Our university's marine group surveys lake beds and harbour walls with its students. We need a torpedo-shaped autonomous underwater vehicle that can cruise a survey line and also stop and hover.

1. Two vehicles a year, built in our teaching workshop with help from ordinary jobbing shops. It is a middle-priced product, so no tooling that only a long series pays for.
2. It works at 100 m depth, in fresh water and in the sea.
3. It runs ahead and astern, cruises at 1 m/s, turns on the spot, rises and dives level, and pitches, all from standstill. Sideways travel isn't needed.
4. It runs for 3 hours at an average draw of 150 W, instruments included.
5. It is at most 1.5 m long, 0.7 m wide and 45 kg when drained. It must also bear being lifted straight out of the water with trapped water aboard.
6. It carries instruments that we own:
   - a camera, 40 mm body, 64 mm long, and two lamps, 30 x 102 mm, all looking ahead
   - a scanning sonar, 46 x 205 mm, and an acoustic modem, 104 x 197 mm, both upright with their heads in clear water above the hull
   - a 26 mm satellite antenna on top, a 22 mm pressure sensor and a 15 mm recovery pinger
7. It can take 2 kg (weight in water) of further instruments without a rebuild.
8. It comes up by itself if the power fails, and can still drive up after a small leak. A diver can stop every motor from outside.
9. It is charged from our 30 V shore supply, read out and leak-tested without opening any dry space.
10. Batteries and electronics are reached from above, with all outside cables left plugged in. Water inside must be visible from outside.
11. Its tail fins take a knock of 100 N at the tip.

**Design reasoning**

## What the brief loads

At 100 m the water presses with 1 MPa. In a lift, the ends may come up full. The vehicle is estimated at 37 kg, and the ends' 33 litres, counted wholly as water, make 70 kg, or 343 N a side; lifting asks for half as much again, so I design for 515 N. Three hours at 150 W take 450 Wh.

## How much of the hull stays dry

| Layout | Result |
|---|---|
| Whole hull dry | A hull of 260 x 1,320 mm encloses 58 litres, so it needs 58 kg to sink. The limit is 45 kg. |
| Dry round tube with end caps | Good under pressure, but opening it means taking off an end with its plugs. Need 10 rules that out. |
| Dry middle with a lid on top, flooded ends | Chosen. It costs a long flat seal and thick end walls. |

The upright thrusters set the diameter. From cable gland to shaft end one measures 139 mm, and 260 mm leaves about 60 mm for water above and below the fore one, and 37 mm at the aft one, where the tail is slimmer. Nose and fore tunnel take 390 mm, the bay 473 and the tail 457. The camera stands 30 mm ahead, so the length is 1,350 mm.

## Steering at zero speed

| Drive | Result |
|---|---|
| Stern propeller and moving fins | Fins do nothing at standstill |
| Two thrusters along the hull, two upright | Chosen: ahead, turn, dive, pitch |
| Six thrusters | Adds sideways travel, which nobody asked for. At 10 A each plus 3 A for the instruments they pass the battery module's 60 A. |

The long-way thrusters hang in ducts under stub wings, 249 mm off the axis. At full opposite thrust they turn the vehicle with 2 x 35 x 0.249 = 17 N m. The upright pair stands 847 mm apart and pitches it with 25 x 0.847 = 21 N m. The weight, an estimated 28 mm below the centre of buoyancy, resists with at most 363 x 0.028 = 10 N m. Roll has no drive: foam sits high and batteries low.

## One thruster, used four times

- **Power:** the motor gives 0.3 N m at 4,200 rpm, which is 132 W. The ideal thrust from that through a 73 mm disc is 53 N; I count on 35 N in the ducts and 25 N in the tunnels. The propeller sits directly on the shaft, with no reducer.
- **Bearings:** thrust (35 N) and water on the 6 mm shaft (28 N) push it inward with 63 N. A wave spring holds it forward with 40 N/mm x 2.1 mm = 84 N, so the shaft keeps its place in both directions.
- **Sealing:** two PTFE shaft seals with grease between them run on a hard-chromed track, and an O-ring closes the cap. Water round the can cools the motor.
- **Torque:** two propellers are left-handed and two right-handed, so their torques cancel while a pair pushes the same way. In a turn on the spot they add up to 0.6 N m, a heel of about 3 degrees.

## Keeping 10 bar out of a box with a lid

The tub is a rolled trough of 9.53 mm aluminium; the hoop stress is 1 x 130 / 9.53 = 14 MPa. Its flat ends are the harder problem. Each half-disc takes 22 to 23 kN, so the bulkheads are 25.4 mm thick and welded in. Stress along the seams is estimated at 50 MPa, where welded metal yields at 110.

The lid is clear acrylic, so water inside shows once it stands above the battery tray's floor. The tray would hide the first 0.7 litres, so a blotting strip that turns red when wet leads from the keel up the tub's starboard side. It comes into view 18 mm above the keel. The lid's 20 mm shell bears 130 / 20 = 6.5 MPa on average, 7 at its inner face and 6 in tension; crept and out of round, it should buckle at 470 m (estimate). A 5 mm silicone cord lies in a groove 3.8 mm deep, so it is squeezed by 24 % when the lid stands on the metal beside it. Ashore, the relief valve opens at 0.2 bar, which adds a lift of 0.02 x 105,000 = 2.1 kN to the gasket's 2.3 kN. Four aluminium clamps hold it by lugs, and their screws seat the clamps on the rim, so the tightening force stays out of the acrylic.

## Lifting by the wings

Each wing is 7.94 mm plate in one with its side rail. With 515 N near the tip, the 166 mm root bends with 515 x 127 mm, about 38 MPa. If only the three nearest M4 screws carry the lift, each takes about 1.7 kN.

A sling under a wing could slip and drop 70 kg, so each wing has two 14 mm eyes near its tip. A locking 8 mm hook on each sling goes through the eye and round the wing's edge. The vehicle is trimmed level in water, so with full ends it balances where the hull's volume does. Nose, middle and tail count as 139, 655 and 305 mm of full section, which gives (139 x 130 + 655 x 536 + 305 x 1,034) / 1,099 = 623 mm from the nose. The eyes stand at 545 and 669 mm, and each aft one takes 515 x 78 / 124 = 324 N.

## Floating, just

About 6 litres of foam at 290 kg/m³ lift 43 N high in the hull. Nine steel plates and four shims on the bulkheads trim the vehicle level and about 5 N light. Removing them frees 9 x 2.6 + 4 x 0.6 = 26 N for instruments. In the sea, four more plates go on.

## Materials and processes for two a year

| Pieces | Material | Process and what it asks |
|---|---|---|
| Tub, bulkheads, rim, tail ring, tray bosses | aluminium 6061 | Cut from plate, tub rolled, welded; lid seat and groove milled after welding |
| Wings, end rails | aluminium 6061 | Laser-cut, chamfered, tapped from below, the wings' rails also from above, anodised |
| Lid | cast acrylic | Shell bent hot, ends milled, cemented, foot milled as one |
| Lid clamps | aluminium 6061 | Milled |
| Upper covers | acrylic, 4 mm | Formed hot |
| Lower nose and tail, hatch, fore tunnel, ducts, lower and side fins, cradle, propellers | PA12 | Sintered, so sensor seats and tunnels are built in |
| Top fin; tunnel collars | acrylic; clear resin | Laser-cut; printed |
| Buoyancy blocks | closed-cell foam | Milled, sealed with epoxy |
| Motor cans and caps; shafts, drive collars | aluminium 6061; stainless 316 | Turned; the shafts' journals ground |
| Tray, strap, compass bracket, electronics box | aluminium 5052, 1.52 mm | Laser-cut, bent where needed |
| Tray liner | PET | Laser-cut, folded hot |
| Trim plates and shims; pinger stays | stainless 316 | Laser-cut; sawn |

Motors, bearings, seals, connectors, battery packs, drivers and computer are bought. The control board is our own.

## Power, cables and stopping

Nine packs give 28.8 Ah at 22.2 V, or 639 Wh. The motors' 40 A and the instruments' 3 A stay under the 60 A of the battery module. Eight wet-mate sockets sit in the fore bulkhead and five in the aft one. The fifth is for added instruments, which would otherwise need their own battery. Ours take 50 W, or 2.3 A, so 0.5 A of the 3 A is left for it, behind a fuse. It mirrors the relief valve, so the bulkhead bears no more there than at the valve. Its cable leaves by a 16 mm hole in the tail's port side. The wing thrusters' cables run forward under the wings and through notches in the tub.

A magnet held to the tub opens a reed switch and drops all relays. A wet leak probe leaves the thrusters powered: the two tunnels can push up with an estimated 50 N. Five litres of water weigh 49 N, less the 4 N of buoyancy left at 100 m, so the thrust must be measured before release.

## Building and opening it

The bay is welded, machined and proved at 15 bar first. Then come connectors and trim, batteries, electronics, nose, fore tunnel and tail, and after them wings, lid, upper hoods and ducted thrusters. To open the bay, ten screws, undone from below, free the two hoods and eight the lid clamps. Wings and cables stay. The tail hood lies beside the hull with the antenna plugged in: that takes up to 450 mm of cable, and there are about 600. A hatch in the tail reaches the tether socket and the vacuum port.

## Check against the brief

| Need | Verdict |
|---|---|
| 1 Two a year, middle price | Processes need no series tooling; not costed |
| 2 100 m | To be tested; bay proof at 15 bar |
| 2 Sea | Not shown: zinc anodes guard the welded hull, but the motor cans sit apart from them in plastic, and their corrosion must be worked out |
| 3 Manoeuvres; 1 m/s | All motions asked for are provided. Speed to be tested: 0.07 m² at a drag coefficient of 1 gives 35 N, against 70 N static thrust |
| 4 3 h at 150 W | Met: the controller shuts down at 10 % charge, so 0.9 x 639 / 150 = 3.8 h. Cold or aged packs must still give 78 % of their capacity for 3 h |
| 5 Size | Met: 1,350 x 594 mm, where 1,500 x 700 are allowed |
| 5 Mass | 37 kg estimated; to be weighed |
| 5 Wet lift | To be tested with 515 N a side, and for hanging level while the ends drain |
| 6 Instruments | Met: all have a place. The sonar's head begins 1 mm above the hull's crown and the modem's 1 mm above the skin round it. With seats 14 and 5 mm lower, 6 of the sonar head's 18 mm and 2 of the modem head's 44 mm would lie below the skin. The height costs about 0.2 of the 28 mm between weight and buoyancy |
| 7 2 kg in water | Met: the trim weights free 26 N, or 2.6 kg. 2 kg can be trimmed level only with their common centre near the middle of the bay, so each side rail has four tapped holes, set evenly about it. The thirteenth socket gives 0.5 x 22.2 = 11 W; what draws more needs its own battery |
| 8 Comes up; diver's stop | To be tested in the tank |
| 9 Closed charging, data and leak test | All connections lie behind the hatch. Reach to be tested: its screw bosses narrow the 90 x 74 mm opening to about 45 mm in the middle |
| 10 Access and view | Met: reached from above once the hoods' screws are undone from below, with every cable plugged in. The strip on the tub's wall shows the water that the tray hides |
| 11 Fin knock | To be tested: a side fin pulls each of its three inserts with about 350 N, and the top fin's acrylic tab bends with about 17 MPa |

Weak spots, which stay open:

- A 150 N bump on a wing thruster's cap may move it by 3 mm and take 0.5 of the propeller's 1.5 mm gap (estimate). The pylon's stiffness is to be worked out.
- The motors must not run under load in air. The controller needs a lock against it, which isn't in the model yet.
- If the tail holds about 4 litres more than the nose, the vehicle tips on its aft eyes. It must be lifted slowly, so that both ends drain together. The drain holes must be matched to that, or the aft eyes moved aft.
- Opening the bay takes 18 screws; the group is still to be asked if that suits it.
- The recovery pinger can't be slid out of its cradle inside the tail, so changing it means breaking the bond of the cradle's stays. They need a screwed hold instead.

design.py (build123d, millimetres) builds the pieces and their assembly, and ends with product, the parts list, where each made piece names the folder of its shop programs. Its other words: bodies: what moves as one, the first standing still; joins: how the copies of a body hold; joints: a tree, each at 0 in the pose drawn; cables: drawn only; order: each copy with the way it comes from, and how far; show: about six seconds of the product at work; yearly: how many are made in a year; spec: the ratings, loads, sizes and flows of such a product; drives: what moves each axis; balances: it walks, flies, swims or balances. Part 1 of 4:

FILE: design.py
"""Hovering survey AUV: a dry bay between a flooded nose and tail, two ducted wing thrusters and two tunnel thrusters."""
import functools
import math

from build123d import *


# ---- Hull. Pieces that follow its lines share its origin: the tip of the nose, on the axis; x runs aft, port is -y.
R = 130
NOSE_X = 208  # the elliptic nose ends here
TAIL_X = 863  # the elliptic tail begins here
TAIL_L = 457
SKIN = 4
SEAM = 0.2
PLAY = 0.8  # round the lid and the hoods, which lift out between cut and formed edges
BOND = 0.15  # elastic adhesive
FLOOD_D = 8
EDGE_BREAK = 0.4  # on the cut edges of rim and wings that a hand or a cable meets

# ---- Dry bay for 100 m of water: welded aluminium, at 50 MPa along its seams, where it yields at 110
TUB_T = 9.53
TUB_R = R - TUB_T
BAY_X = 390  # outer face of the fore bulkhead; that of the aft one is TAIL_X
BULKHEAD_T, WELD_BEVEL = 25.4, 4  # each flat end bears 22 kN
RIM_T = 12.7
TUB_ANGLE = math.degrees(math.acos(RIM_T / TUB_R))  # from the keel to the tub's edge
FLANGE_T = 5  # the edge under the rails
RIM_STEP_Y = 141.5
RIM_CROSS = 26  # width of the rim over the bulkheads
OPENING_Y, OPENING_R = 110, 30  # round corners lead the bulkheads' thrust into the rim's sides
SEAT, SEAT_R = 0.5, 8  # the lid's seat is milled this deep into the welded rim
GASKET_Y, GASKET_IN, GASKET_R = 117, 18.5, 15  # inner edge: y, distance from the bay's ends, corner
GASKET_BORE, GASKET_CORD = 415, 5  # an O-ring, stretched by 1 % onto the groove's inner flank; its squeeze takes 2.3 kN
GROOVE_W, GROOVE_DEEP = 6.5, 3.8  # the lid stands on a land to each side; the gasket is squeezed by 24 % and fills 79 %
LID_T, LID_END_T = 20, 40  # cast acrylic: at 100 m it bears 7 MPa round the hoop and 6 in tension, and crept and out of round it buckles at 470 m
LID_SPIGOT, LID_LEAD_IN = 8, 1  # part of each end enters the shell, and the water presses the rest against it
LID_SEAT_R, LID_SEAT_L, LID_SEAT_ROOT = 113, LID_SPIGOT + BOND, 1.5  # the spigots' seats are milled into the bent shell, and clean up on sheet that is 2.4 thin
LID_FLANK_Y = 129.5  # foot and flanks are milled once the lid is cemented
LUG_Y, LUG_W, LUG_L, LUG_H, LUG_R, LUG_ROOT = 90, 56, 11, 22, 4, 5  # their roots bear 4 MPa from the gasket, and 7.4 while the relief valve blows
CLAMP_Y, CLAMP_W, CLAMP_TOE, CLAMP_HEEL, CLAMP_T, CLAMP_R = 96, 36, 5.5, 27, 6, 3  # toe and heel count from the lid's end
CLAMP_SCREWS = [(18, -9), (18, 9)]  # M6, greased, at 5 N m: they seat the clamp on the rim, so the lug bears only what lifts the lid
EAR_W, EAR_R = 40, 4  # the rim's ears under the clamps
NOTCH_X, NOTCH_L, NOTCH_DEEP = 339, 78, 11  # lets the wing thrusters' cables in
GATE_X, GATE_W = 354, 18  # the rim is relieved over the notch, so that their plugs pass
NOTCH_CLIP_X, NOTCH_SCREW_Z = 326, -8
LAP = 16  # the nose laps into the tub, the tail over its ring
LAP_ANGLES = (-30, 0, 30)  # screws, from the keel
RING_R, RING_OUT, RING_ANGLE, RING_T = 114, 125, 78, 15.88
PORT_D, PORT_PITCH = 10, 1  # M10 x 1 bulkhead connectors
SPOT_D, SPOT_DEEP, PORT_MOUTH = 20, 0.5, 10.4  # the spot face for each one's O-ring, and the thread's chamfer
PORT_HIGH, PORT_LOW, PORT_INNER, PORT_OUTER = -33, -61, 52, 80  # each spot face ends 10 from the nearest seam, clear of its bead
PORT_YS = (-PORT_OUTER, -PORT_INNER, PORT_INNER, PORT_OUTER)
PLUG_D, PLUG_PASS = 14, 16  # the holes on a wet cable's way pass its plug
FORE_PORTS = [(y, z) for z in (PORT_HIGH, PORT_LOW) for y in PORT_YS]
AFT_PORTS = [(y, PORT_HIGH) for y in PORT_YS] + [(-70, PORT_LOW)]  # the last is for added instruments, and mirrors the relief valve
VENT_PORT = (70, PORT_LOW)  # relief valve, which is also the port for the vacuum test
TRIM_R, TRIM_W, TRIM_TOP, TRIM_T, SHIM_T = 110, 76, -22, 6.35, 1.52  # slotted plates drop onto their studs between the plugs
TRIM_HOLES = [(-28, -66), (28, -66)]
TRIM_FORE, TRIM_AFT = (4, 3), (5, 1)  # plates (2.6 N) and shims (0.6 N): level and 5 N light in fresh water, 4 N at 100 m; the sea takes two more plates on each
STUD_L, BLIND_TAP, BLIND_DRILL = 70, 13, 16  # the studs' and anodes' holes are blind
ANODE_D, ANODE_T, ANODE_HOLES = 24, 5, [(-52, -85), (52, -85)]

# ---- Rails and wings
RAIL_Y, RAIL_T, RAIL_CHAMFER = 157, 7.94, 6
RAIL_X0, RAIL_X1 = 266, 950  # the straight part
NOSE_SWEEP, TAIL_SWEEP = 328, 670  # radii on which the edge runs in to the hull
TAIL_RUN_OUT = (1238, 74)
NOSE_RAIL_X, TAIL_RAIL_X = 113, 1218  # the points are cut off 3 wide
WING_X0, WING_X1, WING_Y, WING_CROWN, WING_ROOT_R = 524, 690, 284, 13, 3
RAIL_SCREW_Y = 146  # all rail screws go in from below
BAY_SCREWS, BAY_SCREW_IN = 9, 12
BAY_SCREW_X = [BAY_X + BAY_SCREW_IN + k * (TAIL_X - BAY_X - 2 * BAY_SCREW_IN) / (BAY_SCREWS - 1) for k in range(BAY_SCREWS)]
WING_RAIL_SCREWS = [(x, RAIL_SCREW_Y) for x in (285, *BAY_SCREW_X, 895, 935)]
NOSE_RAIL_SCREWS = [(192, 137), (254, RAIL_SCREW_Y)]
TAIL_RAIL_SCREWS = [(968, 141), (1025, 133), (1085, 121)]
RAIL_TAP, RAIL_DRILL = 6.05, 7.15  # depths of the blind M4 holes
RAIL_HOLE = 4.8  # ISO 273 coarse
CLIP_X, CLIP_YS = 548, (196, 224)  # the thruster's cable under the wing
EYE_D, EYE_Y, EYE_XS, EYE_EDGE = 14, 273, (545, 669), 1  # lifting eyes, to both sides of the full vehicle's centre of gravity at 623; a hook goes round the wing's edge
MOUNT_Y, MOUNT_XS = 141, [(BAY_SCREW_X[k] + BAY_SCREW_X[k + 1]) / 2 for k in (0, 1, 6, 7)]  # tapped holes for added instruments

# ---- Fins
FIN_T, FIN_TE, FIN_TIP_LE, FIN_ROOT_LE = 8, 1293, 1263, 1238
FIN_UP, FIN_OUT, FIN_SIDE_Z = 126, 181, -1
FIN_TAB_X, FIN_TAB_L = 1257, 30  # the top fin's tab runs through the cover and the foam
STERN_WALL, STERN_TURNS = 10, (45, 60)  # the lower tail's wall grows to this under the fins
FIN_SCREW_X, FIN_SCREW_ANGLE, FIN_SEAT = (1252, 1263, 1274), 76, 9  # side fins: angle from the keel, seat over the skin
FIN_FOOT = [(-4, 46, 18), (-26, 40, 6)]  # z, length and thickness of the wedge under their roots
TONGUE_X, TONGUE_L, TONGUE_TOP, KEEL_TOP, KEEL_W, KEEL_SCREW_X = 1273, 26, -43, -38, 20, (1266, 1278)  # the lower fin's seat

# ---- Wells, foam and sensors
FORE_TUNNEL_X, AFT_TUNNEL_X = 278, 1125
TUNNEL_D, TUNNEL_WALL, TUNNEL_TOP = 104, 3, 66
TUNNEL_SEAT_Z, TUNNEL_BOSS_R = -30, 45
COLLAR_D, COLLAR_BORE, FORE_COLLAR_Z, AFT_COLLAR_Z = 80, 73, 92, 70
VENT_D = 3  # lets the air out from behind a collar
FOAM_Z, FOAM_EDGE, WELL_D = 42, 6, 106  # the lower edge is cut upright
SONAR_X, SONAR_D, SONAR_HEAD_D, SONAR_TOP, SONAR_HOLE = 141, 46, 41, 149, 50
SONAR_SLEEVE_D, SONAR_FOOT, SONAR_PLUG_Z, SONAR_SET_Z = 56, -56, -28, 26
CAMERA_X, CAMERA_Z, CAMERA_D, CAMERA_L = -30, -52, 40, 64
CAMERA_SLEEVE_X, CAMERA_SLEEVE_D, CAMERA_WALL = 6, 48, 5  # the camera lies in a full sleeve, against the wall at its end
CAMERA_PCD, CAMERA_TAP, DRIVER_HOLE = 26, 9, 7  # two screws in its back set its roll; the driver passes through the sonar's sleeve
LAMP_X, LAMP_Y, LAMP_Z, LAMP_D, LAMP_L, LAMP_SET_X = -14, 35, -73, 30, 102, 76
DEPTH_X, DEPTH_ANGLE, DEPTH_D, DEPTH_STEM, DEPTH_L = 89, -46, 22, 15, 13
ANTENNA_X, ANTENNA_D, ANTENNA_Z, ANTENNA_H = 902, 26, 120, 13
MODEM_X, MODEM_D, MODEM_FOOT, MODEM_SHOULDER, MODEM_HEAD_D, MODEM_TOP = 986, 104, -25, 108, 55, 172
MODEM_PCD, POT_FLOOR = 70, 6
POT_D, POT_TOP, POT_WALL, POT_CLIP_ANGLE, POT_CLIP_Z = 138, -2, 3, -62, -24
PINGER_X, PINGER_Z, PINGER_D, CRADLE_D, CRADLE_L = 1238, -14, 15, 22, 44
CRADLE_X, CRADLE_Z = 1235, -33
STAY_D, STAY_Y, STAY_L, STAY_SLOPE = 4, 17, 74, 23
HATCH_X, HATCH_ANGLE, HATCH_L, HATCH_W, HATCH_R = 938, 60, 100, 84, 14  # in the tail's starboard side, over the tether socket and the vacuum port
HATCH_LEDGE, HATCH_FRAME, HATCH_FRAME_T, HATCH_SCREW_ANGLE, HATCH_BOSS, HATCH_BOSS_T = 5, 6, 9, 15, 16, 10
TETHER_SLOT, LASHING_X, LASHING_D, LASHING_ANGLE = 10, 1004, 5, 3  # the hatch shuts over the tether, whose strain line is lashed through two holes behind it
INSTRUMENT_X, INSTRUMENT_ANGLE = 965, -60  # an added instrument's cable leaves the tail's port side here
SLIDE = 0.6  # play on the diameter in printed bores

# ---- Thruster: z is the shaft, z = 0 the face that the hub is screwed to, the propeller lies toward +z
THRUSTER_X, THRUSTER_Y, THRUSTER_Z = 626, 249, -44
CAN_D, CAN_L, CAP_T = 38, 84, 6
SPIGOT_D, SPIGOT_L = 21, 8
SEAL_D, SEAL_W, SEAL_Z = 16, 5, 2.5  # two PTFE seals, each on its own shoulder, with grease packed between them
INNER_SEAL_D, INNER_SEAL_W, INNER_SEAL_Z, SEAL_PRESS = 12, 4, -3.5, 0.08
WEB_D, RING_RELIEF_D, RING_RELIEF = 7, 13, 0.4  # the web behind them clears the shaft and the bearing's inner ring
FRONT_BEARING, FRONT_SEAT_Z = (19, 6, 10.2), -5  # ISO 15 size 626: outside, width, inner ring
REAR_BEARING, REAR_SEAT_Z = (15, 5, 8.9), -79  # ISO 15 size 696; its outer ring slides in an H7 seat
SPRING_D, SPRING_BORE, SPRING_FREE, SPRING_FITTED = 14.5, 11.5, 5.2, 3.1  # the wave spring behind it holds the shaft on the front bearing with 84 N, against 63 N of thrust and water
WINDING_ROOM_D, STATOR_D, STATOR_BORE, STATOR_Z, STACK, WINDING, ROTOR_D = 31, 34, 19.6, -18, 45, 5, 18.8
MOUTH_D, MOUTH_L, CAP_L = 35, 6, 13  # the O-ring passes the screw holes in the wider mouth
O_RING_BORE, O_RING_CORD, O_GROOVE_D, O_GROOVE_W, O_RING_Z = 31, 1.5, 31.7, 2, -74  # 23 % squeeze
CAP_SCREW_Z, GLAND_R, GLAND_THREAD, GLAND_L, WIRE_HOLE = -81, 11, 8, 9, 4
POCKET_BOSS_D, POCKET_D, POCKET_DEEP = 17.6, 28.8, 7  # a ring in the cap takes the three splices and their spare wire
HUB_PCD, HUB_SEAT, HUB_L = 29, 5, 14
SCREW_ANGLES, STRUT_ANGLES = (30, 150, 270), (90, 210, 330)
SHAFT_D, SHAFT_BODY_D, SHAFT_COLLAR_D, SHAFT_COLLAR_L = 6, 8, 10, 4
JOURNAL_D, TRACK_D = SHAFT_D + 0.005, SHAFT_D - 0.05  # k5 seats; the front bearing slides over the seals' track
CHROME = 0.02  # hard chrome on the track
PIN_HOLE, PROP_BORE = 2.05, 5.1  # pin and propeller come off by hand
CONE_Z, CONE_ANGLE = 15.5, 20  # the shaft's shoulder, which also leads the seals on
DRIVE_COLLAR_D, DRIVE_COLLAR_T = 18, 3  # the nut, at 1 N m over its running torque, clamps the hub between this collar and a large washer with 6.5 MPa
PIN_D, PIN_L, PIN_Z, THREAD_D, THREAD_Z, RELIEF_D, RELIEF_L, SHAFT_END = 2, 14, 20, 5, 28, 3.8, 2, 40
PROP_D, PROP_PITCH, PROP_HUB_D, PROP_Z, PROP_L, BLADES = 73, 52, 20, 18, 13, 3
BLADE_SECTIONS = [(8, 14, 3.2), (16, 21, 2.8), (24, 26, 2.2), (31, 25, 1.8), (37, 16, 1.5)]  # radius, chord, thickness
DUCT_D, DUCT_BORE, DUCT_Z, DUCT_L = 80, 76, 7, 41
PYLON_T, PYLON_Z, PYLON_ROOT = 18, (-54, 13), SPIGOT_D / 2 + 1  # its aft end runs into the hub, and carries the motor against a bump from the side
FOOT_W, FOOT_Z = 60, (-58, 20)
FOOT_SCREWS = [(x, z) for x in (-24, 24) for z in (-48, -6)]

# ---- Batteries and electronics
SHEET_T, SHEET_R = 1.52, 1.6
PACK_W, PACK_H, PACK_LONG, PACK_SHORT, PACK_GAP, PACK_TOP, PACK_X = 39.8, 33, 171, 71, 0.5, -68, 419.5
PACK_ROWS = [k * (PACK_W + PACK_GAP) for k in (-1, 0, 1)]
PACK_XS = [PACK_X + k * (PACK_LONG + PACK_GAP) for k in range(3)]
TRAY_X0, TRAY_X1 = PACK_X - PACK_GAP - SHEET_T, PACK_XS[2] + PACK_SHORT + PACK_GAP + SHEET_T
TRAY_Y, TRAY_WALL_H, TRAY_END_Y, TRAY_CORNER = 62.4, 18, 55, 5
PACK_Z = PACK_TOP - PACK_H
LINER_T, LINER_H = 0.25, 31  # polyester film keeps the packs off the tray's floor and edges
TRAY_Z = PACK_Z - LINER_T
PAD_T, PAD_FITTED, PAD_L, PAD_XS = 6, 4, 96, (552, 650)
DECK_Z = PACK_TOP + PAD_FITTED  # the box and the strap lie on the tray's tabs here
TAB_W, TAB_Y, TAB_SCREW_Y, TAB_HOLE, BOX_TAB_XS, STRAP_X = 20, 80, 72, 5, (522, 688), 815
BOSS_Y0, BOSS_Y1, BOSS_T = 65, 81, 12.7
BOX_X0, BOX_X1, BOX_Y, BOX_TOP, BOX_PLAY = 506, 712, 51, 33, 0.6
FLOOR_Z = DECK_Z + SHEET_T
WINDOW_H = 19  # cables enter the box low on the port side
DOOR_X0, DOOR_X1, DOOR_TOP = 614, 642, 20  # the battery's leads enter it on the starboard side
BOARD_X, BOARD_L, BOARD_W, BOARD_T, LOWER_STANDOFF_L, UPPER_STANDOFF_L = 609, 190, 74, 1.6, 30, 40
BOARD_HOLES = [(x, y) for x in (-90, 3, 90) for y in (-32.5, 32.5)]  # the fore four are those of a Pico-ITX computer
BOARD_Z = FLOOR_Z + LOWER_STANDOFF_L
COMPUTER_Z = BOARD_Z + BOARD_T + UPPER_STANDOFF_L
DRIVER_XS, DRIVER_Y, DRIVER = (543, 565, 642, 664), 4, (20, 44, 10)
BUS_X, BUS_Y, BUS, SHELF_Y = 605, 80, (138, 30, 24), 96  # the battery bus stands on a shelf of the tray, beside the box
BUS_SCREWS = [(BUS_X + x, BUS_Y) for x in (-58, 58)]
BUS_PLUG, MAIN_PLUG, PLUG_IN, PLUG_OUT, PLUG_GRIP = (6, 16), (8.5, 16), 7, 12, 0.04  # XT30 2+2 and XT60
DATA_PLUG, CHARGE_PLUG = (6.9, 8.3), (9.6, 9.6)  # Micro-Fit and Mini-Fit, 2 x 2: neither mates with a pack's socket
MAIN_PLUG_X, BUS_PITCH = 622, 11
BUS_WAY_XS = [MAIN_PLUG_X + way * (13 + BUS_PITCH * k) for way, ks in ((-1, range(6, -1, -1)), (1, range(4))) for k in ks]
DATA_PLUG_X, CHARGE_PLUG_X = BUS_WAY_XS[-4], BUS_WAY_XS[-1]
BUS_PLUG_XS = [x for x in BUS_WAY_XS if x not in (DATA_PLUG_X, CHARGE_PLUG_X)]
IMU_X, IMU_Z, IMU, IMU_PITCH, IMU_TAP = 816, -20, (24, 30, 10), 20, 6  # the compass stands on a shelf of the aft bulkhead, 190 from the battery's leads, which turn it by 0.5 degrees at peak thrust
IMU_SCREWS = [(IMU_X, side * IMU_PITCH / 2) for side in (-1, 1)]
BRACKET_W, BRACKET_H, BRACKET_HOLES, BRACKET_TAP, BRACKET_DRILL = 32, 24, [(-8, -36), (8, -36)], 9, 12  # its holes in the bulkhead are blind
PROBE_IN, REED_AT = 20, (-92, -45)  # the leak probes lie on the keel, this far from the bulkheads
STRIP_X, STRIP_W, STRIP_T, STRIP_ANGLES = 745, 10, 0.3, (-4, 50)  # the leak strip runs from the keel past the tray into view
# Where the board's sockets stand, from its middle
SENSOR_ROW, POWER_ROW = -24, 13
SENSOR_SOCKETS = {"camera": -73, "port lamp": -59, "fore leak": -51, "depth": -35, "starboard lamp": -27, "sonar": -19, "instrument": -8, "antenna": 14, "tether": 22, "aft leak": 40, "modem": 48, "stop": 62}
DRIVER_SOCKETS, SIGNAL_SOCKETS = (-58, -40, 57, 75), (-67, -49, 66, 84)
BATTERY_SOCKET, BUS_SOCKET, SHORE_SOCKET, COMPUTER_SOCKET, IMU_SOCKET = (MAIN_PLUG_X - BOARD_X, 22), (26, 1), (24, -7), (-89, 0), (89, 0)

LOW = (Align.CENTER, Align.CENTER, Align.MIN)
HIGH = (Align.CENTER, Align.CENTER, Align.MAX)
PITCH = {2.5: 0.45, 3: 0.5, 4: 0.7, 5: 0.8, 6: 1, 8: 1.25}
TAP_DRILL = {2.5: 2.05, 3: 2.5, 4: 3.3, 5: 4.2, 6: 5, 8: 6.8}
CLEAR = {2.5: 2.9, 3: 3.4, 4: 4.5, 5: 5.5, 6: 6.6}
ALONG_X = Plane(origin=(0, 0, 0), x_dir=(0, 1, 0), z_dir=(1, 0, 0))
INSERT_L = 6


def polar(radius, angle):
    return radius * math.cos(math.radians(angle)), radius * math.sin(math.radians(angle))


def facing(at, way):
    """A place whose z points along way."""
    return Location(Plane(origin=at, z_dir=way))


def turned(*points):
    """A body of revolution about z, from its (radius, z) outline."""
    with BuildPart() as body:
        with BuildSketch(Plane.XZ):
            with BuildLine():
                Polyline(*points, close=True)
            make_face()
        revolve(axis=Axis.Z)
    return body.part


def block(x0, x1, y0, y1, z0, z1):
    return Solid.make_box(abs(x1 - x0), abs(y1 - y0), abs(z1 - z0), Plane((min(x0, x1), min(y0, y1), min(z0, z1))))


def rod(d, start, way, length):
    return Solid.make_cylinder(d / 2, length, Plane(origin=start, z_dir=way))


def tapped(d, thread, drilled, point=True):
    """A blind tapped hole from z = 0 down."""
    core = TAP_DRILL[d] / 2
    return turned((0, 1), (d / 2, 1), (d / 2, -thread), (core, -thread), (core, -drilled), (0, -drilled - 0.6 * core * point))


def countersunk(d, depth):
    """The hole of an ISO 10642 screw from z = 0 down."""
    head, bore = 1.12 * d, CLEAR[d] / 2
    return turned((0, 2), (head, 2), (head, 0), (bore, bore - head), (bore, -depth), (0, -depth))


# ---- The hull's lines
def hull_radius(x):
    along = (NOSE_X - x) / NOSE_X if x < NOSE_X else max(x - TAIL_X, 0) / TAIL_L
    return R * math.sqrt(1 - along**2)


def meridian(end, turn, inset=0.0):
    """(x, radius) on the nose (end -1) or tail (+1), inset from the skin; turn runs from 0 at the shoulder to 90 at the tip."""
    shoulder, length = (NOSE_X, NOSE_X) if end < 0 else (TAIL_X, TAIL_L)
    cos, sin = polar(1, turn)
    normal = math.hypot(R * sin, length * cos)
    return shoulder + end * sin * (length - inset * R / normal), cos * (R - inset * length / normal)


def turn_at(x):
    return math.degrees(math.acos(hull_radius(x) / R))


@functools.cache
def hull_end(end, inset=0.0):
    """The solid nose or tail, inset from the skin, with its seam on top."""
    points = [meridian(end, 5 * k, inset) for k in range(19)]
    with BuildPart() as body:
        with BuildSketch(Plane.XZ):
            with BuildLine():
                Spline(*points, tangents=((end, 0), (0, -1)))
                Polyline(points[-1], (points[0][0], 0), points[0])
            make_face()
        revolve(axis=Axis.X)
    return body.part


@functools.cache
def half_skin(end, side):
    """The upper (side +1) or lower (-1) half of the nose's or tail's skin."""
    first, last = STERN_TURNS
    grown = lambda turn: (1 - math.cos(math.pi * min(max((turn - first) / (last - first), 0), 1))) / 2 if end > 0 > side else 0
    outer = [meridian(end, 5 * k) for k in range(19)]
    inner = [meridian(end, 5 * k, SKIN + (STERN_WALL - SKIN) * grown(5 * k)) for k in range(19)]
    with BuildPart() as skin:
        with BuildSketch():
            with BuildLine():
                for points in (outer, inner):
                    Spline(*[(x, side * r) for x, r in points], tangents=((end, 0), (0, -side)))
                Line((outer[0][0], side * R), (inner[0][0], side * (R - SKIN)))
                Line((outer[-1][0], 0), (inner[-1][0], 0))
            make_face()
        revolve(axis=Axis.X, revolution_arc=180)
    return skin.part


def sweep_centre(end):
    """Centre and radius of the arc on which the starboard edge runs in to the nose or tail."""
    if end < 0:
        return (RAIL_X0, RAIL_Y - NOSE_SWEEP), NOSE_SWEEP
    a, b = Vector(RAIL_X1, RAIL_Y), Vector(*TAIL_RUN_OUT)
    centre = (a + b) / 2 + (b - a).normalized().rotate(Axis.Z, -90) * math.sqrt(TAIL_SWEEP**2 - (b - a).length ** 2 / 4)
    return (centre.X, centre.Y), TAIL_SWEEP


def edge_y(x):
    if RAIL_X0 <= x <= RAIL_X1:
        return RAIL_Y
    (cx, cy), radius = sweep_centre(-1 if x < RAIL_X0 else 1)
    return cy + math.sqrt(radius**2 - (x - cx) ** 2)


def edge_plan(x0, x1):
    """The outline of the flange under the rails, from x0 to x1."""
    xs = [x0, *(x for x in (RAIL_X0, RAIL_X1) if x0 < x < x1), x1]
    with BuildSketch() as plan:
        with BuildLine():
            for side in (-1, 1):
                for a, b in zip(xs, xs[1:]):
                    points = [(x, side * edge_y(x)) for x in (a, (a + b) / 2, b)]
                    Line(points[0], points[2]) if RAIL_X0 <= a and b <= RAIL_X1 else ThreePointArc(*points)
            for x in (x0, x1):
                Line((x, -edge_y(x)), (x, edge_y(x)))
        make_face()
    return plan.sketch


def bay_rectangle(inset, half_width, corner):
    """A rounded rectangle over the bay, inset from its ends."""
    with BuildSketch() as plan:
        with Locations(((BAY_X + TAIL_X) / 2, 0)):
            RectangleRounded(TAIL_X - BAY_X - 2 * inset, 2 * half_width, corner)
    return plan.sketch


def keel_sector(x0, x1, r0, r1, a0, a1):
    """Part of a tube about the hull's axis; angles count from the keel toward starboard."""
    with BuildPart() as sector:
        with BuildSketch(Plane.XZ.rotated((a0, 0, 0))):
            with Locations(((x0 + x1) / 2, -(r0 + r1) / 2)):
                Rectangle(x1 - x0, r1 - r0)
        revolve(axis=Axis.X, revolution_arc=a1 - a0)
    return sector.part


def on_keel(x, radius, angle):
    """A place on a circle about the hull's axis, facing outward."""
    down, out = polar(1, angle)
    return facing((x, radius * out, -radius * down), (0, out, -down))


def on_skin(end, x, angle):
    """A place on the nose or tail, at an angle from the keel, facing outward."""
    (x0, r0), (x1, r1) = (meridian(end, turn_at(x), inset) for inset in (0, 1))
    down, out = polar(1, angle)
    return Location(Plane(origin=(x0, r0 * out, -r0 * down), x_dir=(0, down, out), z_dir=(x0 - x1, (r0 - r1) * out, (r1 - r0) * down)))


def both(points):
    return [(x, side * y) for side in (-1, 1) for x, y in points]


# ---- Where the thrusters and the hidden screws stand, in the hull's frame
PORT_THRUSTER, STARBOARD_THRUSTER = (Location((THRUSTER_X, side * THRUSTER_Y, THRUSTER_Z)) * Location(ALONG_X) for side in (-1, 1))
FORE_THRUSTER, AFT_THRUSTER = (Location(Plane(origin=(x, 0, TUNNEL_SEAT_Z), x_dir=(*polar(1, turn), 0), z_dir=(0, 0, -1))) for x, turn in ((FORE_TUNNEL_X, 0), (AFT_TUNNEL_X, -150)))
THRUSTERS = [PORT_THRUSTER, STARBOARD_THRUSTER, FORE_THRUSTER, AFT_THRUSTER]
NOSE_LAP_X, TAIL_LAP_X = NOSE_X + LAP / 2 + 1, TAIL_X + LAP / 2
TUNNEL_SCREW_XS = (FORE_TUNNEL_X - TUNNEL_BOSS_R, FORE_TUNNEL_X + TUNNEL_BOSS_R)
TUB_FLOOD_HOLES = [(BAY_X - 10, -12), (BAY_X - 10, 12)]  # x, and angle from the keel
WING_SCREWS = [(THRUSTER_X + z, THRUSTER_Y + x) for x, z in FOOT_SCREWS]
CLIP_SCREW = 10.5  # from the cable to the screw of a 5 mm P-clip
CLIP_SCREWS = [(CLIP_X - CLIP_SCREW, y) for y in CLIP_YS]
TABS = both([(x, TAB_SCREW_Y) for x in (*BOX_TAB_XS, STRAP_X)])
MODEM_SCREWS = [(MODEM_X + x, y) for x, y in (polar(MODEM_PCD / 2, a) for a in (60, 180, 300))]
FORE_EXIT, AFT_EXIT = (-5, -27, 30), (16, 23, 15)  # a tunnel thruster's cable comes down here and leaves at this height
MODEM_EXIT_Z = -62
STAY_WAY = Vector(-math.cos(math.radians(STAY_SLOPE)), 0, math.sin(math.radians(STAY_SLOPE)))
STAY_FEET = [Vector(CRADLE_X, side * STAY_Y, CRADLE_Z) for side in (-1, 1)]
FIN_SCREWS = [on_skin(1, x, side * FIN_SCREW_ANGLE) for side in (-1, 1) for x in FIN_SCREW_X]
FIN_INSERTS = [place * Location((0, 0, -0.5)) for place in FIN_SCREWS]
KEEL_INSERTS = [Location((x, 0, TONGUE_TOP)) for x in KEEL_SCREW_X]
DEPTH_PLACE = on_skin(-1, DEPTH_X, DEPTH_ANGLE) * Location((0, 0, -0.8))
SET_SCREW_L = 8
SET_SCREWS = [  # where each one's tip bears, facing the way it comes from
    *[facing((LAMP_SET_X, side * LAMP_Y, LAMP_Z + LAMP_D / 2), (0, 0, 1)) for side in (-1, 1)],
    facing((SONAR_X, SONAR_D / 2, SONAR_SET_Z), (0, 1, 0)),
]
PINGER_SET = facing((PINGER_X + PINGER_D / 2, 0, PINGER_Z), (1, 0, 0))
SET_INSERT_Z = 7.5
CAMERA_BACK = CAMERA_X + CAMERA_L
CAMERA_HOLES = [(0, side * CAMERA_PCD / 2) for side in (-1, 1)]
CAMERA_SCREWS = [facing((CAMERA_BACK + CAMERA_WALL, y, CAMERA_Z + z), (1, 0, 0)) for y, z in CAMERA_HOLES]
HATCH = on_skin(1, HATCH_X, HATCH_ANGLE)
HATCH_SCREWS = [on_skin(1, HATCH_X, HATCH_ANGLE + side * HATCH_SCREW_ANGLE) for side in (-1, 1)]
HATCH_INSERTS = [place * Location((0, 0, -SKIN - 0.5)) for place in HATCH_SCREWS]


def insert_hole(d, open_above=0.0, clear_below=3.0):
    """The seat of a heat-set insert from z = 0 down, with room for the screw's tip."""
    seat, tip = (d + 1) / 2, CLEAR[d] / 2
    return turned((0, open_above + 0.5), (seat, open_above + 0.5), (seat, -INSERT_L), (tip, -INSERT_L), (tip, -INSERT_L - clear_below), (0, -INSERT_L - clear_below))


# ---- The welded bay
def make_tub():
    middle = R - TUB_T / 2
    notch = math.degrees(NOTCH_DEEP / middle)
    with BuildPart() as tub:
        add(keel_sector(NOSE_X, TAIL_X, TUB_R, R, -TUB_ANGLE, TUB_ANGLE))
        for start in (-TUB_ANGLE - 1, TUB_ANGLE - notch):
            add(keel_sector(NOTCH_X - NOTCH_L / 2, NOTCH_X + NOTCH_L / 2, TUB_R - 1, R + 1, start, start + notch + 1), mode=Mode.SUBTRACT)
        # the tunnel's mouth is a circle in the flat sheet
        flat = [polar(DUCT_BORE / 2, 15 * k) for k in range(24)]
        rings = [Wire([Edge.make_spline([on_keel(FORE_TUNNEL_X + x, r, math.degrees(s / middle)).position for x, s in flat], periodic=True, parameters=list(range(25)))]) for r in (TUB_R - 12, R + 12)]
        mouth = Solid.make_loft([Wire([Edge.make_spline([Vector(p.X, p.Y * z / p.Z, z) for p in ring.positions([k / 24 for k in range(24)])], periodic=True, parameters=list(range(25)))]) for ring, z in zip(rings, (12 - TUB_R, -R - 2))], ruled=True)
        add(mouth, mode=Mode.SUBTRACT)
        with Locations(*[on_keel(NOSE_LAP_X, R, a) for a in LAP_ANGLES], *[on_keel(x, R, 0) for x in TUNNEL_SCREW_XS]):
            add(countersunk(4, TUB_T + 1), mode=Mode.SUBTRACT)
        with Locations(*[on_keel(x, R + 1, a) for x, a in TUB_FLOOD_HOLES]):
            Cylinder(FLOOD_D / 2, TUB_T + 2, align=HIGH, mode=Mode.SUBTRACT)
    return tub.part


def bulkhead_plan():
    with BuildSketch() as plan:
        Circle(TUB_R - 0.05)
        with Locations((0, -RIM_T)):
            Rectangle(2 * R, R, align=(Align.CENTER, Align.MAX), mode=Mode.INTERSECT)
    return plan.sketch


def bulkhead(ports):
    """Lies flat, its wet face at z = 0 and the hull's axis at the origin."""
    with BuildPart() as plate:
        extrude(bulkhead_plan(), amount=-BULKHEAD_T)
        chamfer(plate.edges().group_by(Axis.Z)[0], WELD_BEVEL)
        with Locations(*ports):
            Cylinder(SPOT_D / 2, SPOT_DEEP, align=HIGH, mode=Mode.SUBTRACT)
        with Locations(*[(*port, -SPOT_DEEP) for port in ports]):
            CounterSinkHole(PORT_D / 2, PORT_MOUTH / 2, counter_sink_angle=90)
        with Locations(*TRIM_HOLES, *ANODE_HOLES):
            add(tapped(6, BLIND_TAP, BLIND_DRILL), mode=Mode.SUBTRACT)
    return plate.part


def make_fore_bulkhead():
    return bulkhead(FORE_PORTS)


def make_aft_bulkhead():
    with BuildPart() as plate:
        add(bulkhead([*AFT_PORTS, VENT_PORT]))
        with Locations(*[facing((*at, -BULKHEAD_T), (0, 0, -1)) for at in BRACKET_HOLES]):
            add(tapped(4, BRACKET_TAP, BRACKET_DRILL), mode=Mode.SUBTRACT)
    return plate.part


RIM_SCREWS = both([p for p in NOSE_RAIL_SCREWS + WING_RAIL_SCREWS if NOSE_X < p[0] < TAIL_X])
LID_X0, LID_X1 = BAY_X + PLAY, TAIL_X - PLAY
LID_SCREWS = both([(end + way * x, CLAMP_Y + y) for end, way in ((LID_X0, -1), (LID_X1, 1)) for x, y in CLAMP_SCREWS])


def rim_plan():
    with BuildSketch() as plan:
        add(edge_plan(NOSE_X, TAIL_X))
        with Locations((BAY_X, 0)):
            RectangleRounded(2 * (BAY_X - NOSE_X), 2 * TUB_R, 4, align=(Align.MAX, Align.CENTER), mode=Mode.SUBTRACT)
        # ears under the lid's clamps; the fore ones run into the sides
        for x, more in ((LID_X0, 3 * EAR_R), (LID_X1, 0)):
            with Locations(*both([(x, CLAMP_Y + more / 2)])):
                RectangleRounded(2 * CLAMP_HEEL, EAR_W + more, EAR_R)
        add(bay_rectangle(RIM_CROSS, OPENING_Y, OPENING_R), mode=Mode.SUBTRACT)
    return plan.sketch


def seat_plan(inset=0.0):
    return bay_rectangle(inset - CLAMP_HEEL - SEAT_R, R + PLAY - inset, SEAT_R)


def make_rim():
    with BuildPart() as rim:
        extrude(rim_plan(), amount=-RIM_T)
        for side in (-1, 1):
            add(block(0, TAIL_X + 1, side * RIM_STEP_Y, side * 2 * R, -FLANGE_T, -2 * RIM_T), mode=Mode.SUBTRACT)
        step, flange, _ = rim.edges().filter_by(Plane.XY).filter_by_position(Axis.X, NOSE_X + 1, TAIL_X - 1).group_by(Axis.Z)
        chamfer([e for e in step if abs(e.center().Y) > R] + [e for e in flange if abs(e.center().Y) > RAIL_SCREW_Y], EDGE_BREAK)
        add(block(GATE_X - GATE_W / 2, GATE_X + GATE_W / 2, -2 * R, 2 * R, -FLANGE_T, -2 * RIM_T), mode=Mode.SUBTRACT)
        add(rod(4, (NOTCH_CLIP_X, -RIM_STEP_Y, NOTCH_SCREW_Z), (0, 1, 0), 2 * RIM_STEP_Y), mode=Mode.SUBTRACT)
        extrude(seat_plan(), amount=-SEAT, mode=Mode.SUBTRACT)
        chamfer([e for face in rim.faces().filter_by(Plane.XY) for opening in face.inner_wires() for e in opening.edges()], EDGE_BREAK)
        with BuildSketch(Plane.XY.offset(-SEAT)):
            add(bay_rectangle(GASKET_IN - GROOVE_W, GASKET_Y + GROOVE_W, GASKET_R + GROOVE_W))
            add(bay_rectangle(GASKET_IN, GASKET_Y, GASKET_R), mode=Mode.SUBTRACT)
        extrude(amount=-GROOVE_DEEP, mode=Mode.SUBTRACT)
        with Locations(*RIM_SCREWS):
            Hole(RAIL_HOLE / 2)
        with Locations(*LID_SCREWS):
            Hole(6 / 2)
    return rim.part


def make_tail_ring():
    """Lies flat on z = 0, the hull's axis at the origin."""
    with BuildPart() as ring:
        with BuildSketch():
            with BuildLine():
                arcs = [CenterArc((0, 0), r, -90 - RING_ANGLE, 2 * RING_ANGLE) for r in (RING_R, RING_OUT)]
                for end in (0, 1):
                    Line(arcs[0] @ end, arcs[1] @ end)
            make_face()
        extrude(amount=RING_T)
        for angle in LAP_ANGLES:
            add(rod(4, (*polar(RING_R - 1, angle - 90), LAP / 2), (*polar(1, angle - 90), 0), RING_OUT - RING_R + 2), mode=Mode.SUBTRACT)
    return ring.part


BOSS_TOP, BOSS_TAP, BOSS_DRILL = DECK_Z - SHEET_T, 11, 14


def make_tray_boss():
    """Lies flat, the mouth of its hole at the origin."""
    with BuildPart() as boss:
        with BuildSketch():
            with Locations((BOSS_Y0 - TAB_SCREW_Y, 0)):
                Rectangle(BOSS_Y1 - BOSS_Y0, R, align=(Align.MIN, Align.MAX))
            with Locations((-TAB_SCREW_Y, -BOSS_TOP)):
                Circle(TUB_R - 0.05, mode=Mode.INTERSECT)
        extrude(amount=BOSS_T / 2, both=True)
        with Locations(facing((0, 0, 0), (0, 1, 0))):
            add(tapped(4, BOSS_TAP, BOSS_DRILL), mode=Mode.SUBTRACT)
    return boss.part


def trim_weight(thickness):
    with BuildPart() as plate:
        with BuildSketch() as plan:
            Circle(TRIM_R)
            with Locations((0, TRIM_TOP)):
                Rectangle(TRIM_W, R, align=(Align.CENTER, Align.MAX), mode=Mode.INTERSECT)
            fillet(plan.vertices(), 4)
            with Locations(*[(x, y - R / 2) for x, y in TRIM_HOLES]):
                SlotCenterToCenter(R, CLEAR[6], rotation=90, mode=Mode.SUBTRACT)
        extrude(amount=thickness)
    return plate.part


def make_trim_plate():
    return trim_weight(TRIM_T)


def make_trim_shim():
    return trim_weight(SHIM_T)


# ---- The lid
def make_gasket():
    r = GASKET_CORD / 2
    with BuildPart() as gasket:
        with BuildSketch(Plane.YZ.offset((BAY_X + TAIL_X) / 2)):
            with Locations((GASKET_Y + r, 0)):
                Circle(r)
        sweep(path=bay_rectangle(GASKET_IN - r, GASKET_Y + r, GASKET_R + r).wire())
    return gasket.part


LID_CAP_T = LID_END_T - LID_SPIGOT
SHELL_X0, SHELL_X1 = LID_X0 + LID_CAP_T, LID_X1 - LID_CAP_T
SPIGOT_R = LID_SEAT_R - BOND


def make_lid_shell():
    with BuildPart() as shell:
        with BuildSketch():
            with Locations(((SHELL_X0 + SHELL_X1) / 2, R - LID_T / 2)):
                Rectangle(SHELL_X1 - SHELL_X0, LID_T)
            with Locations((SHELL_X0, 0), (SHELL_X1, 0)):
                RectangleRounded(2 * LID_SEAT_L, 2 * LID_SEAT_R, LID_SEAT_ROOT, mode=Mode.SUBTRACT)
        revolve(axis=Axis.X, revolution_arc=180)
        add(block(LID_X0, LID_X1, -LID_FLANK_Y, LID_FLANK_Y, -R, 2 * R), mode=Mode.INTERSECT)
    return shell.part


def half_disc(radius):
    with BuildSketch() as plan:
        Circle(radius)
        Rectangle(4 * R, 2 * R, align=(Align.CENTER, Align.MIN), mode=Mode.INTERSECT)
    return plan.sketch


def make_lid_end():
    """Lies flat, its wet face at z = 0 and its sealing edge along x."""
    with BuildPart() as end:
        extrude(half_disc(R), amount=-LID_CAP_T)
        extrude(half_disc(SPIGOT_R), amount=-LID_END_T)
        chamfer(end.edges().filter_by(GeomType.CIRCLE).group_by(Axis.Z)[0], LID_LEAD_IN)
        with BuildSketch() as lugs:
            with Locations((-LUG_Y, 0), (LUG_Y, 0)):
                Rectangle(LUG_W, LUG_H, align=(Align.CENTER, Align.MIN))
            fillet(lugs.vertices().group_by(Axis.Y)[-1], LUG_R)
        extrude(amount=LUG_L)
        fillet(end.edges().filter_by_position(Axis.Z, -0.1, 0.1).filter_by_position(Axis.Y, 1, LUG_H + 1), LUG_ROOT)
        Box(2 * LID_FLANK_Y, 4 * R, 4 * LID_END_T, mode=Mode.INTERSECT)
    return end.part


def clamp_plan():
    with BuildSketch() as plan:
        with Locations(((CLAMP_TOE + CLAMP_HEEL) / 2, 0)):
            RectangleRounded(CLAMP_HEEL - CLAMP_TOE, CLAMP_W, CLAMP_R)
    return plan.sketch


def make_lid_clamp():
    """Stands on the lid's seat, z = 0; x runs outward from the lid's end."""
    with BuildPart() as clamp:
        extrude(clamp_plan(), amount=LUG_H + CLAMP_T)
        add(block(0, LUG_L + PLAY, -CLAMP_W, CLAMP_W, 0, LUG_H), mode=Mode.SUBTRACT)
        with Locations(*CLAMP_SCREWS):
            Hole(CLEAR[6] / 2)
    return clamp.part


# ---- Rails: side is -1 for port and +1 for starboard
def wing_rail_holes(side):
    return [(x, side * y) for x, y in WING_RAIL_SCREWS + WING_SCREWS + CLIP_SCREWS]


def wing_rail(side):
    x0, x1, inner = RAIL_X0 + PLAY, RAIL_X1 - PLAY, R + PLAY
    with BuildPart() as rail:
        with BuildSketch() as plan:
            with BuildLine():
                Polyline(*[(x, side * y) for x, y in ((WING_X0, WING_Y), (WING_X0, RAIL_Y), (x0, RAIL_Y), (x0, inner), (TAIL_X, inner))])
                ThreePointArc(*[(x, side * (hull_radius(x) + PLAY)) for x in (TAIL_X, (TAIL_X + x1) / 2, x1)])
                Polyline(*[(x, side * y) for x, y in ((x1, hull_radius(x1) + PLAY), (x1, RAIL_Y), (WING_X1, RAIL_Y), (WING_X1, WING_Y))])
                ThreePointArc((WING_X0, side * WING_Y), ((WING_X0 + WING_X1) / 2, side * (WING_Y + WING_CROWN)), (WING_X1, side * WING_Y))
            make_face()
            fillet([v for v in plan.vertices() if abs(abs(v.Y) - RAIL_Y) < 0.01 and WING_X0 - 1 < v.X < WING_X1 + 1], WING_ROOT_R)
        extrude(amount=RAIL_T, dir=(0, 0, 1))
        chamfer([e for e in rail.edges().group_by(Axis.Z)[-1] if abs(e.center().Y) > RAIL_Y - 1], RAIL_CHAMFER)
        under, *_, top = rail.edges().group_by(Axis.Z)
        chamfer([*under, *(e for e in top if abs(e.center().Y) < RAIL_Y - RAIL_CHAMFER - 1)], EDGE_BREAK)
        eye = EYE_D / 2
        with Locations(*[(x, side * EYE_Y) for x in EYE_XS]):
            add(turned((0, -1), (eye + EYE_EDGE + 1, -1), (eye, EYE_EDGE), (eye, RAIL_T - EYE_EDGE), (eye + EYE_EDGE + 1, RAIL_T + 1), (0, RAIL_T + 1)), mode=Mode.SUBTRACT)
        with Locations(*[facing((x, side * MOUNT_Y, RAIL_T), (0, 0, 1)) for x in MOUNT_XS]):
            add(tapped(4, RAIL_TAP, RAIL_DRILL, point=False), mode=Mode.SUBTRACT)
        with Locations(*[facing((x, y, 0), (0, 0, -1)) for x, y in wing_rail_holes(side)]):
            add(tapped(4, RAIL_TAP, RAIL_DRILL, point=False), mode=Mode.SUBTRACT)
    return rail.part


def end_rail(end, side):
    """The crescent that carries the nose or tail hood."""
    stations = (NOSE_RAIL_X, 160, NOSE_X, RAIL_X0) if end < 0 else (RAIL_X1, 1050, 1140, TAIL_RAIL_X)
    inner = lambda x: meridian(end, turn_at(x), -BOND) if hull_radius(x) < R else (x, R + BOND)
    flip = lambda point: (point[0], side * point[1])
    xs = (max(inner(stations[0])[0], RAIL_X1) if end > 0 else inner(stations[0])[0], inner(stations[-1])[0])
    (cx, cy), radius = sweep_centre(end)
    with BuildPart() as rail:
        with BuildSketch():
            with BuildLine():
                for a, b in zip(stations, stations[1:]):
                    points = [flip(inner(x)) for x in (a, (a + b) / 2, b)]
                    Line(points[0], points[2]) if a == NOSE_X else ThreePointArc(*points)
                ThreePointArc(*[flip((x, edge_y(x))) for x in (xs[0], sum(xs) / 2, xs[1])])
                for x, station in zip(xs, (stations[0], stations[-1])):
                    Line(flip(inner(station)), flip((x, edge_y(x))))
            make_face()
        extrude(amount=RAIL_T, dir=(0, 0, 1))
        with Locations(flip((cx, cy))):  # the chamfer runs out through the point
            add(turned((radius + 1, RAIL_T - RAIL_CHAMFER - 1), (radius + 1, RAIL_T + 1), (radius - RAIL_CHAMFER - 1, RAIL_T + 1)), mode=Mode.SUBTRACT)
        with Locations(*[facing((x, side * y, 0), (0, 0, -1)) for x, y in (NOSE_RAIL_SCREWS if end < 0 else TAIL_RAIL_SCREWS)]):
            add(tapped(4, RAIL_TAP, RAIL_DRILL, point=False), mode=Mode.SUBTRACT)
    return rail.part


def make_port_wing():
    return wing_rail(-1)


def make_starboard_wing():
    return wing_rail(1)


def make_port_nose_rail():
    return end_rail(-1, -1)


def make_starboard_nose_rail():
    return end_rail(-1, 1)


def make_port_tail_rail():
    return end_rail(1, -1)


def make_starboard_tail_rail():
    return end_rail(1, 1)


# ---- Covers, collars and foam
COLLAR_HOLE = COLLAR_D + 0.3
TAIL_COVER_HOLES = [(ANTENNA_X, ANTENNA_D + 1), (MODEM_X, MODEM_HEAD_D + 3), (AFT_TUNNEL_X, COLLAR_HOLE)]
FIN_SLOT_W = FIN_T + 0.3
FIN_SLOT = (FIN_TAB_X, FIN_TAB_L + FIN_SLOT_W + SEAM, FIN_SLOT_W)


def make_nose_cover():
    with BuildPart() as cover:
        add(half_skin(-1, 1))
        add(block(-R, TAIL_X + 2 * TAIL_L, -2 * R, 2 * R, -R, SEAM), mode=Mode.SUBTRACT)
        with Locations((SONAR_X, 0)):
            Hole(SONAR_HOLE / 2)
    return cover.part


def make_fore_cover():
    with BuildPart() as cover:
        add(keel_sector(NOSE_X + SEAM, BAY_X - SEAM, R - SKIN, R, 90, 270))
        with Locations((FORE_TUNNEL_X, 0)):
            Hole(COLLAR_HOLE / 2)
    return cover.part


def make_tail_cover():
    with BuildPart() as cover:
        add(half_skin(1, 1))
        add(block(-R, TAIL_X + 2 * TAIL_L, -2 * R, 2 * R, -R, SEAM), mode=Mode.SUBTRACT)
        with BuildSketch():
            for x, d in TAIL_COVER_HOLES:
                with Locations((x, 0)):
                    Circle(d / 2)
            with Locations((FIN_TAB_X, 0)):
                SlotOverall(*FIN_SLOT[1:])
        extrude(amount=2 * R, mode=Mode.SUBTRACT)
    return cover.part

def collar(x, bottom, hull, high_side):
    with BuildPart() as tube:
        with BuildSketch(Plane.XY.offset(bottom)):
            with Locations((x, 0)):
                Circle(COLLAR_D / 2)
                Circle(COLLAR_BORE / 2, mode=Mode.SUBTRACT)
        extrude(amount=R)
        add(hull, mode=Mode.INTERSECT)
        under_cover = hull_radius(x + high_side * COLLAR_D / 2) - SKIN - VENT_D
        add(rod(VENT_D, (x, 0, under_cover), (high_side, 0, 0), COLLAR_D), mode=Mode.SUBTRACT)
    return tube.part


def make_fore_collar():
    return collar(FORE_TUNNEL_X, FORE_COLLAR_Z, rod(2 * R, (NOSE_X, 0, 0), (1, 0, 0), BAY_X - NOSE_X), 1)


def make_aft_collar():
    return collar(AFT_TUNNEL_X, AFT_COLLAR_Z, hull_end(1), -1)


FOAM_INSET = SKIN + BOND
FOAM_HALF_W = math.sqrt((R - FOAM_INSET) ** 2 - (FOAM_Z + FOAM_EDGE) ** 2)
FORE_FOAM_X = (NOSE_X + 1, BAY_X - 2)
AFT_WELLS = [(MODEM_X, WELL_D), (AFT_TUNNEL_X, WELL_D), (ANTENNA_X, PLUG_PASS + 2)]


def foam_plan(end):
    """The outline of a nose or tail block: arcs along the line where its crown stands FOAM_EDGE over its base."""
    height = FOAM_Z + FOAM_EDGE
    last = next(t / 10 for t in range(900) if meridian(end, t / 10, FOAM_INSET)[1] < height + 3)

    def point(turn, side):
        x, r = meridian(end, turn, FOAM_INSET)
        return x, side * math.sqrt(r**2 - height**2)

    turns = [last * share for share in (0, 0.35, 0.65, 0.87, 1)]
    tip = next(t / 10 for t in range(900) if meridian(end, t / 10, FOAM_INSET)[1] < height)
    with BuildSketch() as plan:
        with BuildLine():
            for side in (-1, 1):
                for a, b in zip(turns, turns[1:]):
                    ThreePointArc(point(a, side), point((a + b) / 2, side), point(b, side))
            ThreePointArc(point(last, -1), (meridian(end, tip, FOAM_INSET)[0], 0), point(last, 1))
            Line(point(0, -1), point(0, 1))
        make_face()
    return plan.sketch


def foam_end(end, wells):
    with BuildPart() as foam:
        extrude(Plane.XY.offset(FOAM_Z) * foam_plan(end), amount=R, dir=(0, 0, 1))
        add(hull_end(end, FOAM_INSET).rotate(Axis.X, 180), mode=Mode.INTERSECT)
        for x, d in wells:
            with Locations((x, 0)):
                Hole(d / 2)
    return foam.part


def make_nose_foam():
    return foam_end(-1, [(SONAR_X, SONAR_HOLE)])


def make_fore_foam():
    with BuildPart() as foam:
        with BuildSketch(Plane.YZ.offset(FORE_FOAM_X[0])):
            Circle(R - FOAM_INSET)
            with Locations((0, FOAM_Z)):
                Rectangle(2 * FOAM_HALF_W, R, align=(Align.CENTER, Align.MIN), mode=Mode.INTERSECT)
        extrude(amount=FORE_FOAM_X[1] - FORE_FOAM_X[0])
        with Locations((FORE_TUNNEL_X, 0)):
            Hole(WELL_D / 2)
    return foam.part


def make_aft_foam():
    with BuildPart() as foam:
        add(foam_end(1, AFT_WELLS))
        with Locations((ANTENNA_X, 0, ANTENNA_Z)):
            Cylinder(ANTENNA_D / 2 + 0.15, R, align=LOW, mode=Mode.SUBTRACT)
        with BuildSketch():
            with Locations((FIN_TAB_X, 0)):
                SlotOverall(*FIN_SLOT[1:])
        extrude(amount=R, mode=Mode.SUBTRACT)
    return foam.part


# ---- Fins
def fin_outline(span, gap):
    """A fin lying flat: x as on the hull, y outward from its axis."""
    root = [(x, hull_radius(x) + gap) for x in (FIN_ROOT_LE + k * (FIN_TE - FIN_ROOT_LE) / 4 for k in range(5))]
    with BuildSketch() as outline:
        with BuildLine():
            ThreePointArc(*root[:3])
            ThreePointArc(*root[2:])
            Polyline(root[-1], (FIN_TE, span), (FIN_TIP_LE, span), root[0])
        make_face()
    return outline.sketch


def make_top_fin():
    ends = (FIN_TAB_X - FIN_TAB_L / 2, FIN_TAB_X + FIN_TAB_L / 2)
    with BuildPart() as fin:
        with BuildSketch():
            add(fin_outline(FIN_UP, SEAM))
            with BuildLine():  # the tab that is cemented into the cover and bonded into the foam
                Polyline(*[(x, FOAM_Z) for x in ends], *[(x, hull_radius(x) + SKIN) for x in ends[::-1]], close=True)
            make_face()
        extrude(amount=FIN_T / 2, both=True)
    return fin.part


def make_lower_fin():
    with BuildPart() as fin:
        extrude(Plane.XZ.rotated((180, 0, 0)) * fin_outline(FIN_UP, SEAM), amount=FIN_T / 2, both=True)
        add(block(TONGUE_X - TONGUE_L / 2, TONGUE_X + TONGUE_L / 2, -FIN_T / 2, FIN_T / 2, TONGUE_TOP, -hull_radius(FIN_ROOT_LE)))
        with Locations(*KEEL_INSERTS):
            add(insert_hole(4), mode=Mode.SUBTRACT)
    return fin.part


def side_fin(side):
    middle = FIN_SCREW_X[1]
    slope = math.degrees(math.atan((hull_radius(middle + 1) - hull_radius(middle - 1)) / 2))
    with BuildPart() as fin:
        for z, length, thickness in FIN_FOOT:
            with BuildSketch(Plane.XY.offset(z)):
                with Locations((middle, math.sqrt(hull_radius(middle) ** 2 - z**2))):
                    RectangleRounded(length, 2 * thickness, 3, rotation=slope)
        loft()
        with Locations(*[place * Location((0, 0, FIN_SEAT)) for place in FIN_SCREWS[len(FIN_SCREW_X):]]):
            Cylinder(4, 12, align=LOW, mode=Mode.SUBTRACT)
            Cylinder(RAIL_HOLE / 2, FIN_SEAT + 2, align=HIGH, mode=Mode.SUBTRACT)
        extrude(Plane.XY.offset(FIN_SIDE_Z - FIN_T / 2) * fin_outline(FIN_OUT, -2), amount=FIN_T, dir=(0, 0, 1))
        add([hull_end(1, -0.02), hull_end(1, -PLAY) & block(TAIL_X, 2 * TAIL_X, 0, R, 0, FIN_T)], mode=Mode.SUBTRACT)
        if side < 0:
            mirror(about=Plane.XZ, mode=Mode.REPLACE)
    return fin.part


def make_port_fin():
    return side_fin(-1)


def make_starboard_fin():
    return side_fin(1)


# ---- What carries a thruster
@functools.cache
def thruster_hub():
    """The hub and three struts, in the thruster's frame."""
    pilot = (SPIGOT_D + SLIDE) / 2
    with BuildPart() as hub:
        add(turned((4, HUB_L), (PROP_HUB_D / 2 + 1, HUB_L), (CAN_D / 2, HUB_SEAT), (CAN_D / 2, 0), (4, 0)))
        for angle in STRUT_ANGLES:
            with BuildSketch(Plane(origin=(*polar(8, angle), (DUCT_Z + HUB_L) / 2), x_dir=(0, 0, 1), z_dir=(*polar(1, angle), 0))):
                SlotOverall(HUB_L - DUCT_Z - 0.4, 4)
            extrude(amount=DUCT_BORE / 2 + 1 - 8)
        add(turned((0, 0), (pilot + 0.5, 0), (pilot, 0.5), (pilot, SPIGOT_L + 0.5), (0, SPIGOT_L + 0.5)), mode=Mode.SUBTRACT)
        with Locations(*[(*polar(HUB_PCD / 2, a), HUB_L) for a in SCREW_ANGLES]):
            CounterBoreHole(CLEAR[3] / 2, 3.1, HUB_L - HUB_SEAT)
    return hub.part


def make_duct():
    top = -THRUSTER_Z
    with BuildPart() as duct:
        with BuildSketch(Plane.XY.offset(DUCT_Z)):
            Circle(DUCT_D / 2)
            Circle(DUCT_BORE / 2, mode=Mode.SUBTRACT)
        extrude(amount=DUCT_L)
        fillet(duct.edges().filter_by(GeomType.CIRCLE), 0.8)
        # the pylon, a saddle on the motor's can, and its foot under the wing
        with BuildSketch(Plane.XZ.offset(-top)):
            with Locations((0, sum(PYLON_Z) / 2)):
                SlotOverall(PYLON_Z[1] - PYLON_Z[0], PYLON_T, rotation=90)
        extrude(amount=top - PYLON_ROOT)
        with BuildSketch(Plane.XZ.offset(-top)):
            with Locations((0, sum(FOOT_Z) / 2)):
                RectangleRounded(FOOT_W, FOOT_Z[1] - FOOT_Z[0], 6)
            with Locations(*FOOT_SCREWS):
                Circle(RAIL_HOLE / 2, mode=Mode.SUBTRACT)
        extrude(amount=FLANGE_T)
        Cylinder((CAN_D + SLIDE) / 2, CAN_L, align=HIGH, mode=Mode.SUBTRACT)
        add(thruster_hub())
    return duct.part


def tunnel(place):
    """The outer tube, the nozzle inside it and the thruster's hub; it runs on down past the keel."""
    outer, throat, top, waist = TUNNEL_D / 2, DUCT_BORE / 2, TUNNEL_SEAT_Z - TUNNEL_TOP, -25
    inner, end = outer - TUNNEL_WALL, R + TUNNEL_SEAT_Z + 5
    with BuildPart() as tube:
        add(turned((inner, top), (outer, top), (outer, end), (inner, end), (inner, waist + 8), (throat + TUNNEL_WALL, 1), (throat + TUNNEL_WALL, end), (throat, end), (throat, 0), (inner, waist)))
        fillet(tube.edges().group_by(Axis.Z)[0], 1.2)
        add(thruster_hub())
    return tube.part.moved(place)


def tunnel_vents(x):
    """Let the room round the nozzle flood."""
    return [rod(FLOOD_D - 2, (x, TUNNEL_D / 2 + 1, z), (0, -1, 0), TUNNEL_WALL + 3) for z in (TUNNEL_SEAT_Z, -80)]


def make_fore_tunnel():
    x, y, z = FORE_EXIT
    with BuildPart() as tube:
        add(tunnel(FORE_THRUSTER))
        for boss in TUNNEL_SCREW_XS:
            add(rod(11, (boss, 0, -R), (0, 0, 1), TUB_T + 21))
        add(rod(2 * TUB_R - 0.04, (NOSE_X, 0, 0), (1, 0, 0), BAY_X - NOSE_X), mode=Mode.INTERSECT)
        with Locations(*[on_keel(boss, TUB_R - 0.3, 0) for boss in TUNNEL_SCREW_XS]):
            add(insert_hole(4, 1), mode=Mode.SUBTRACT)
        add([rod(PLUG_PASS, (FORE_TUNNEL_X + x, y, z), (0, -1, 0), 30), *tunnel_vents(FORE_TUNNEL_X)], mode=Mode.SUBTRACT)
    return tube.part


# ---- Lower nose and tail
def set_screw_boss(place):
    return rod(10, (0, 0, -4), (0, 0, 1), SET_INSERT_Z + 4).moved(place)
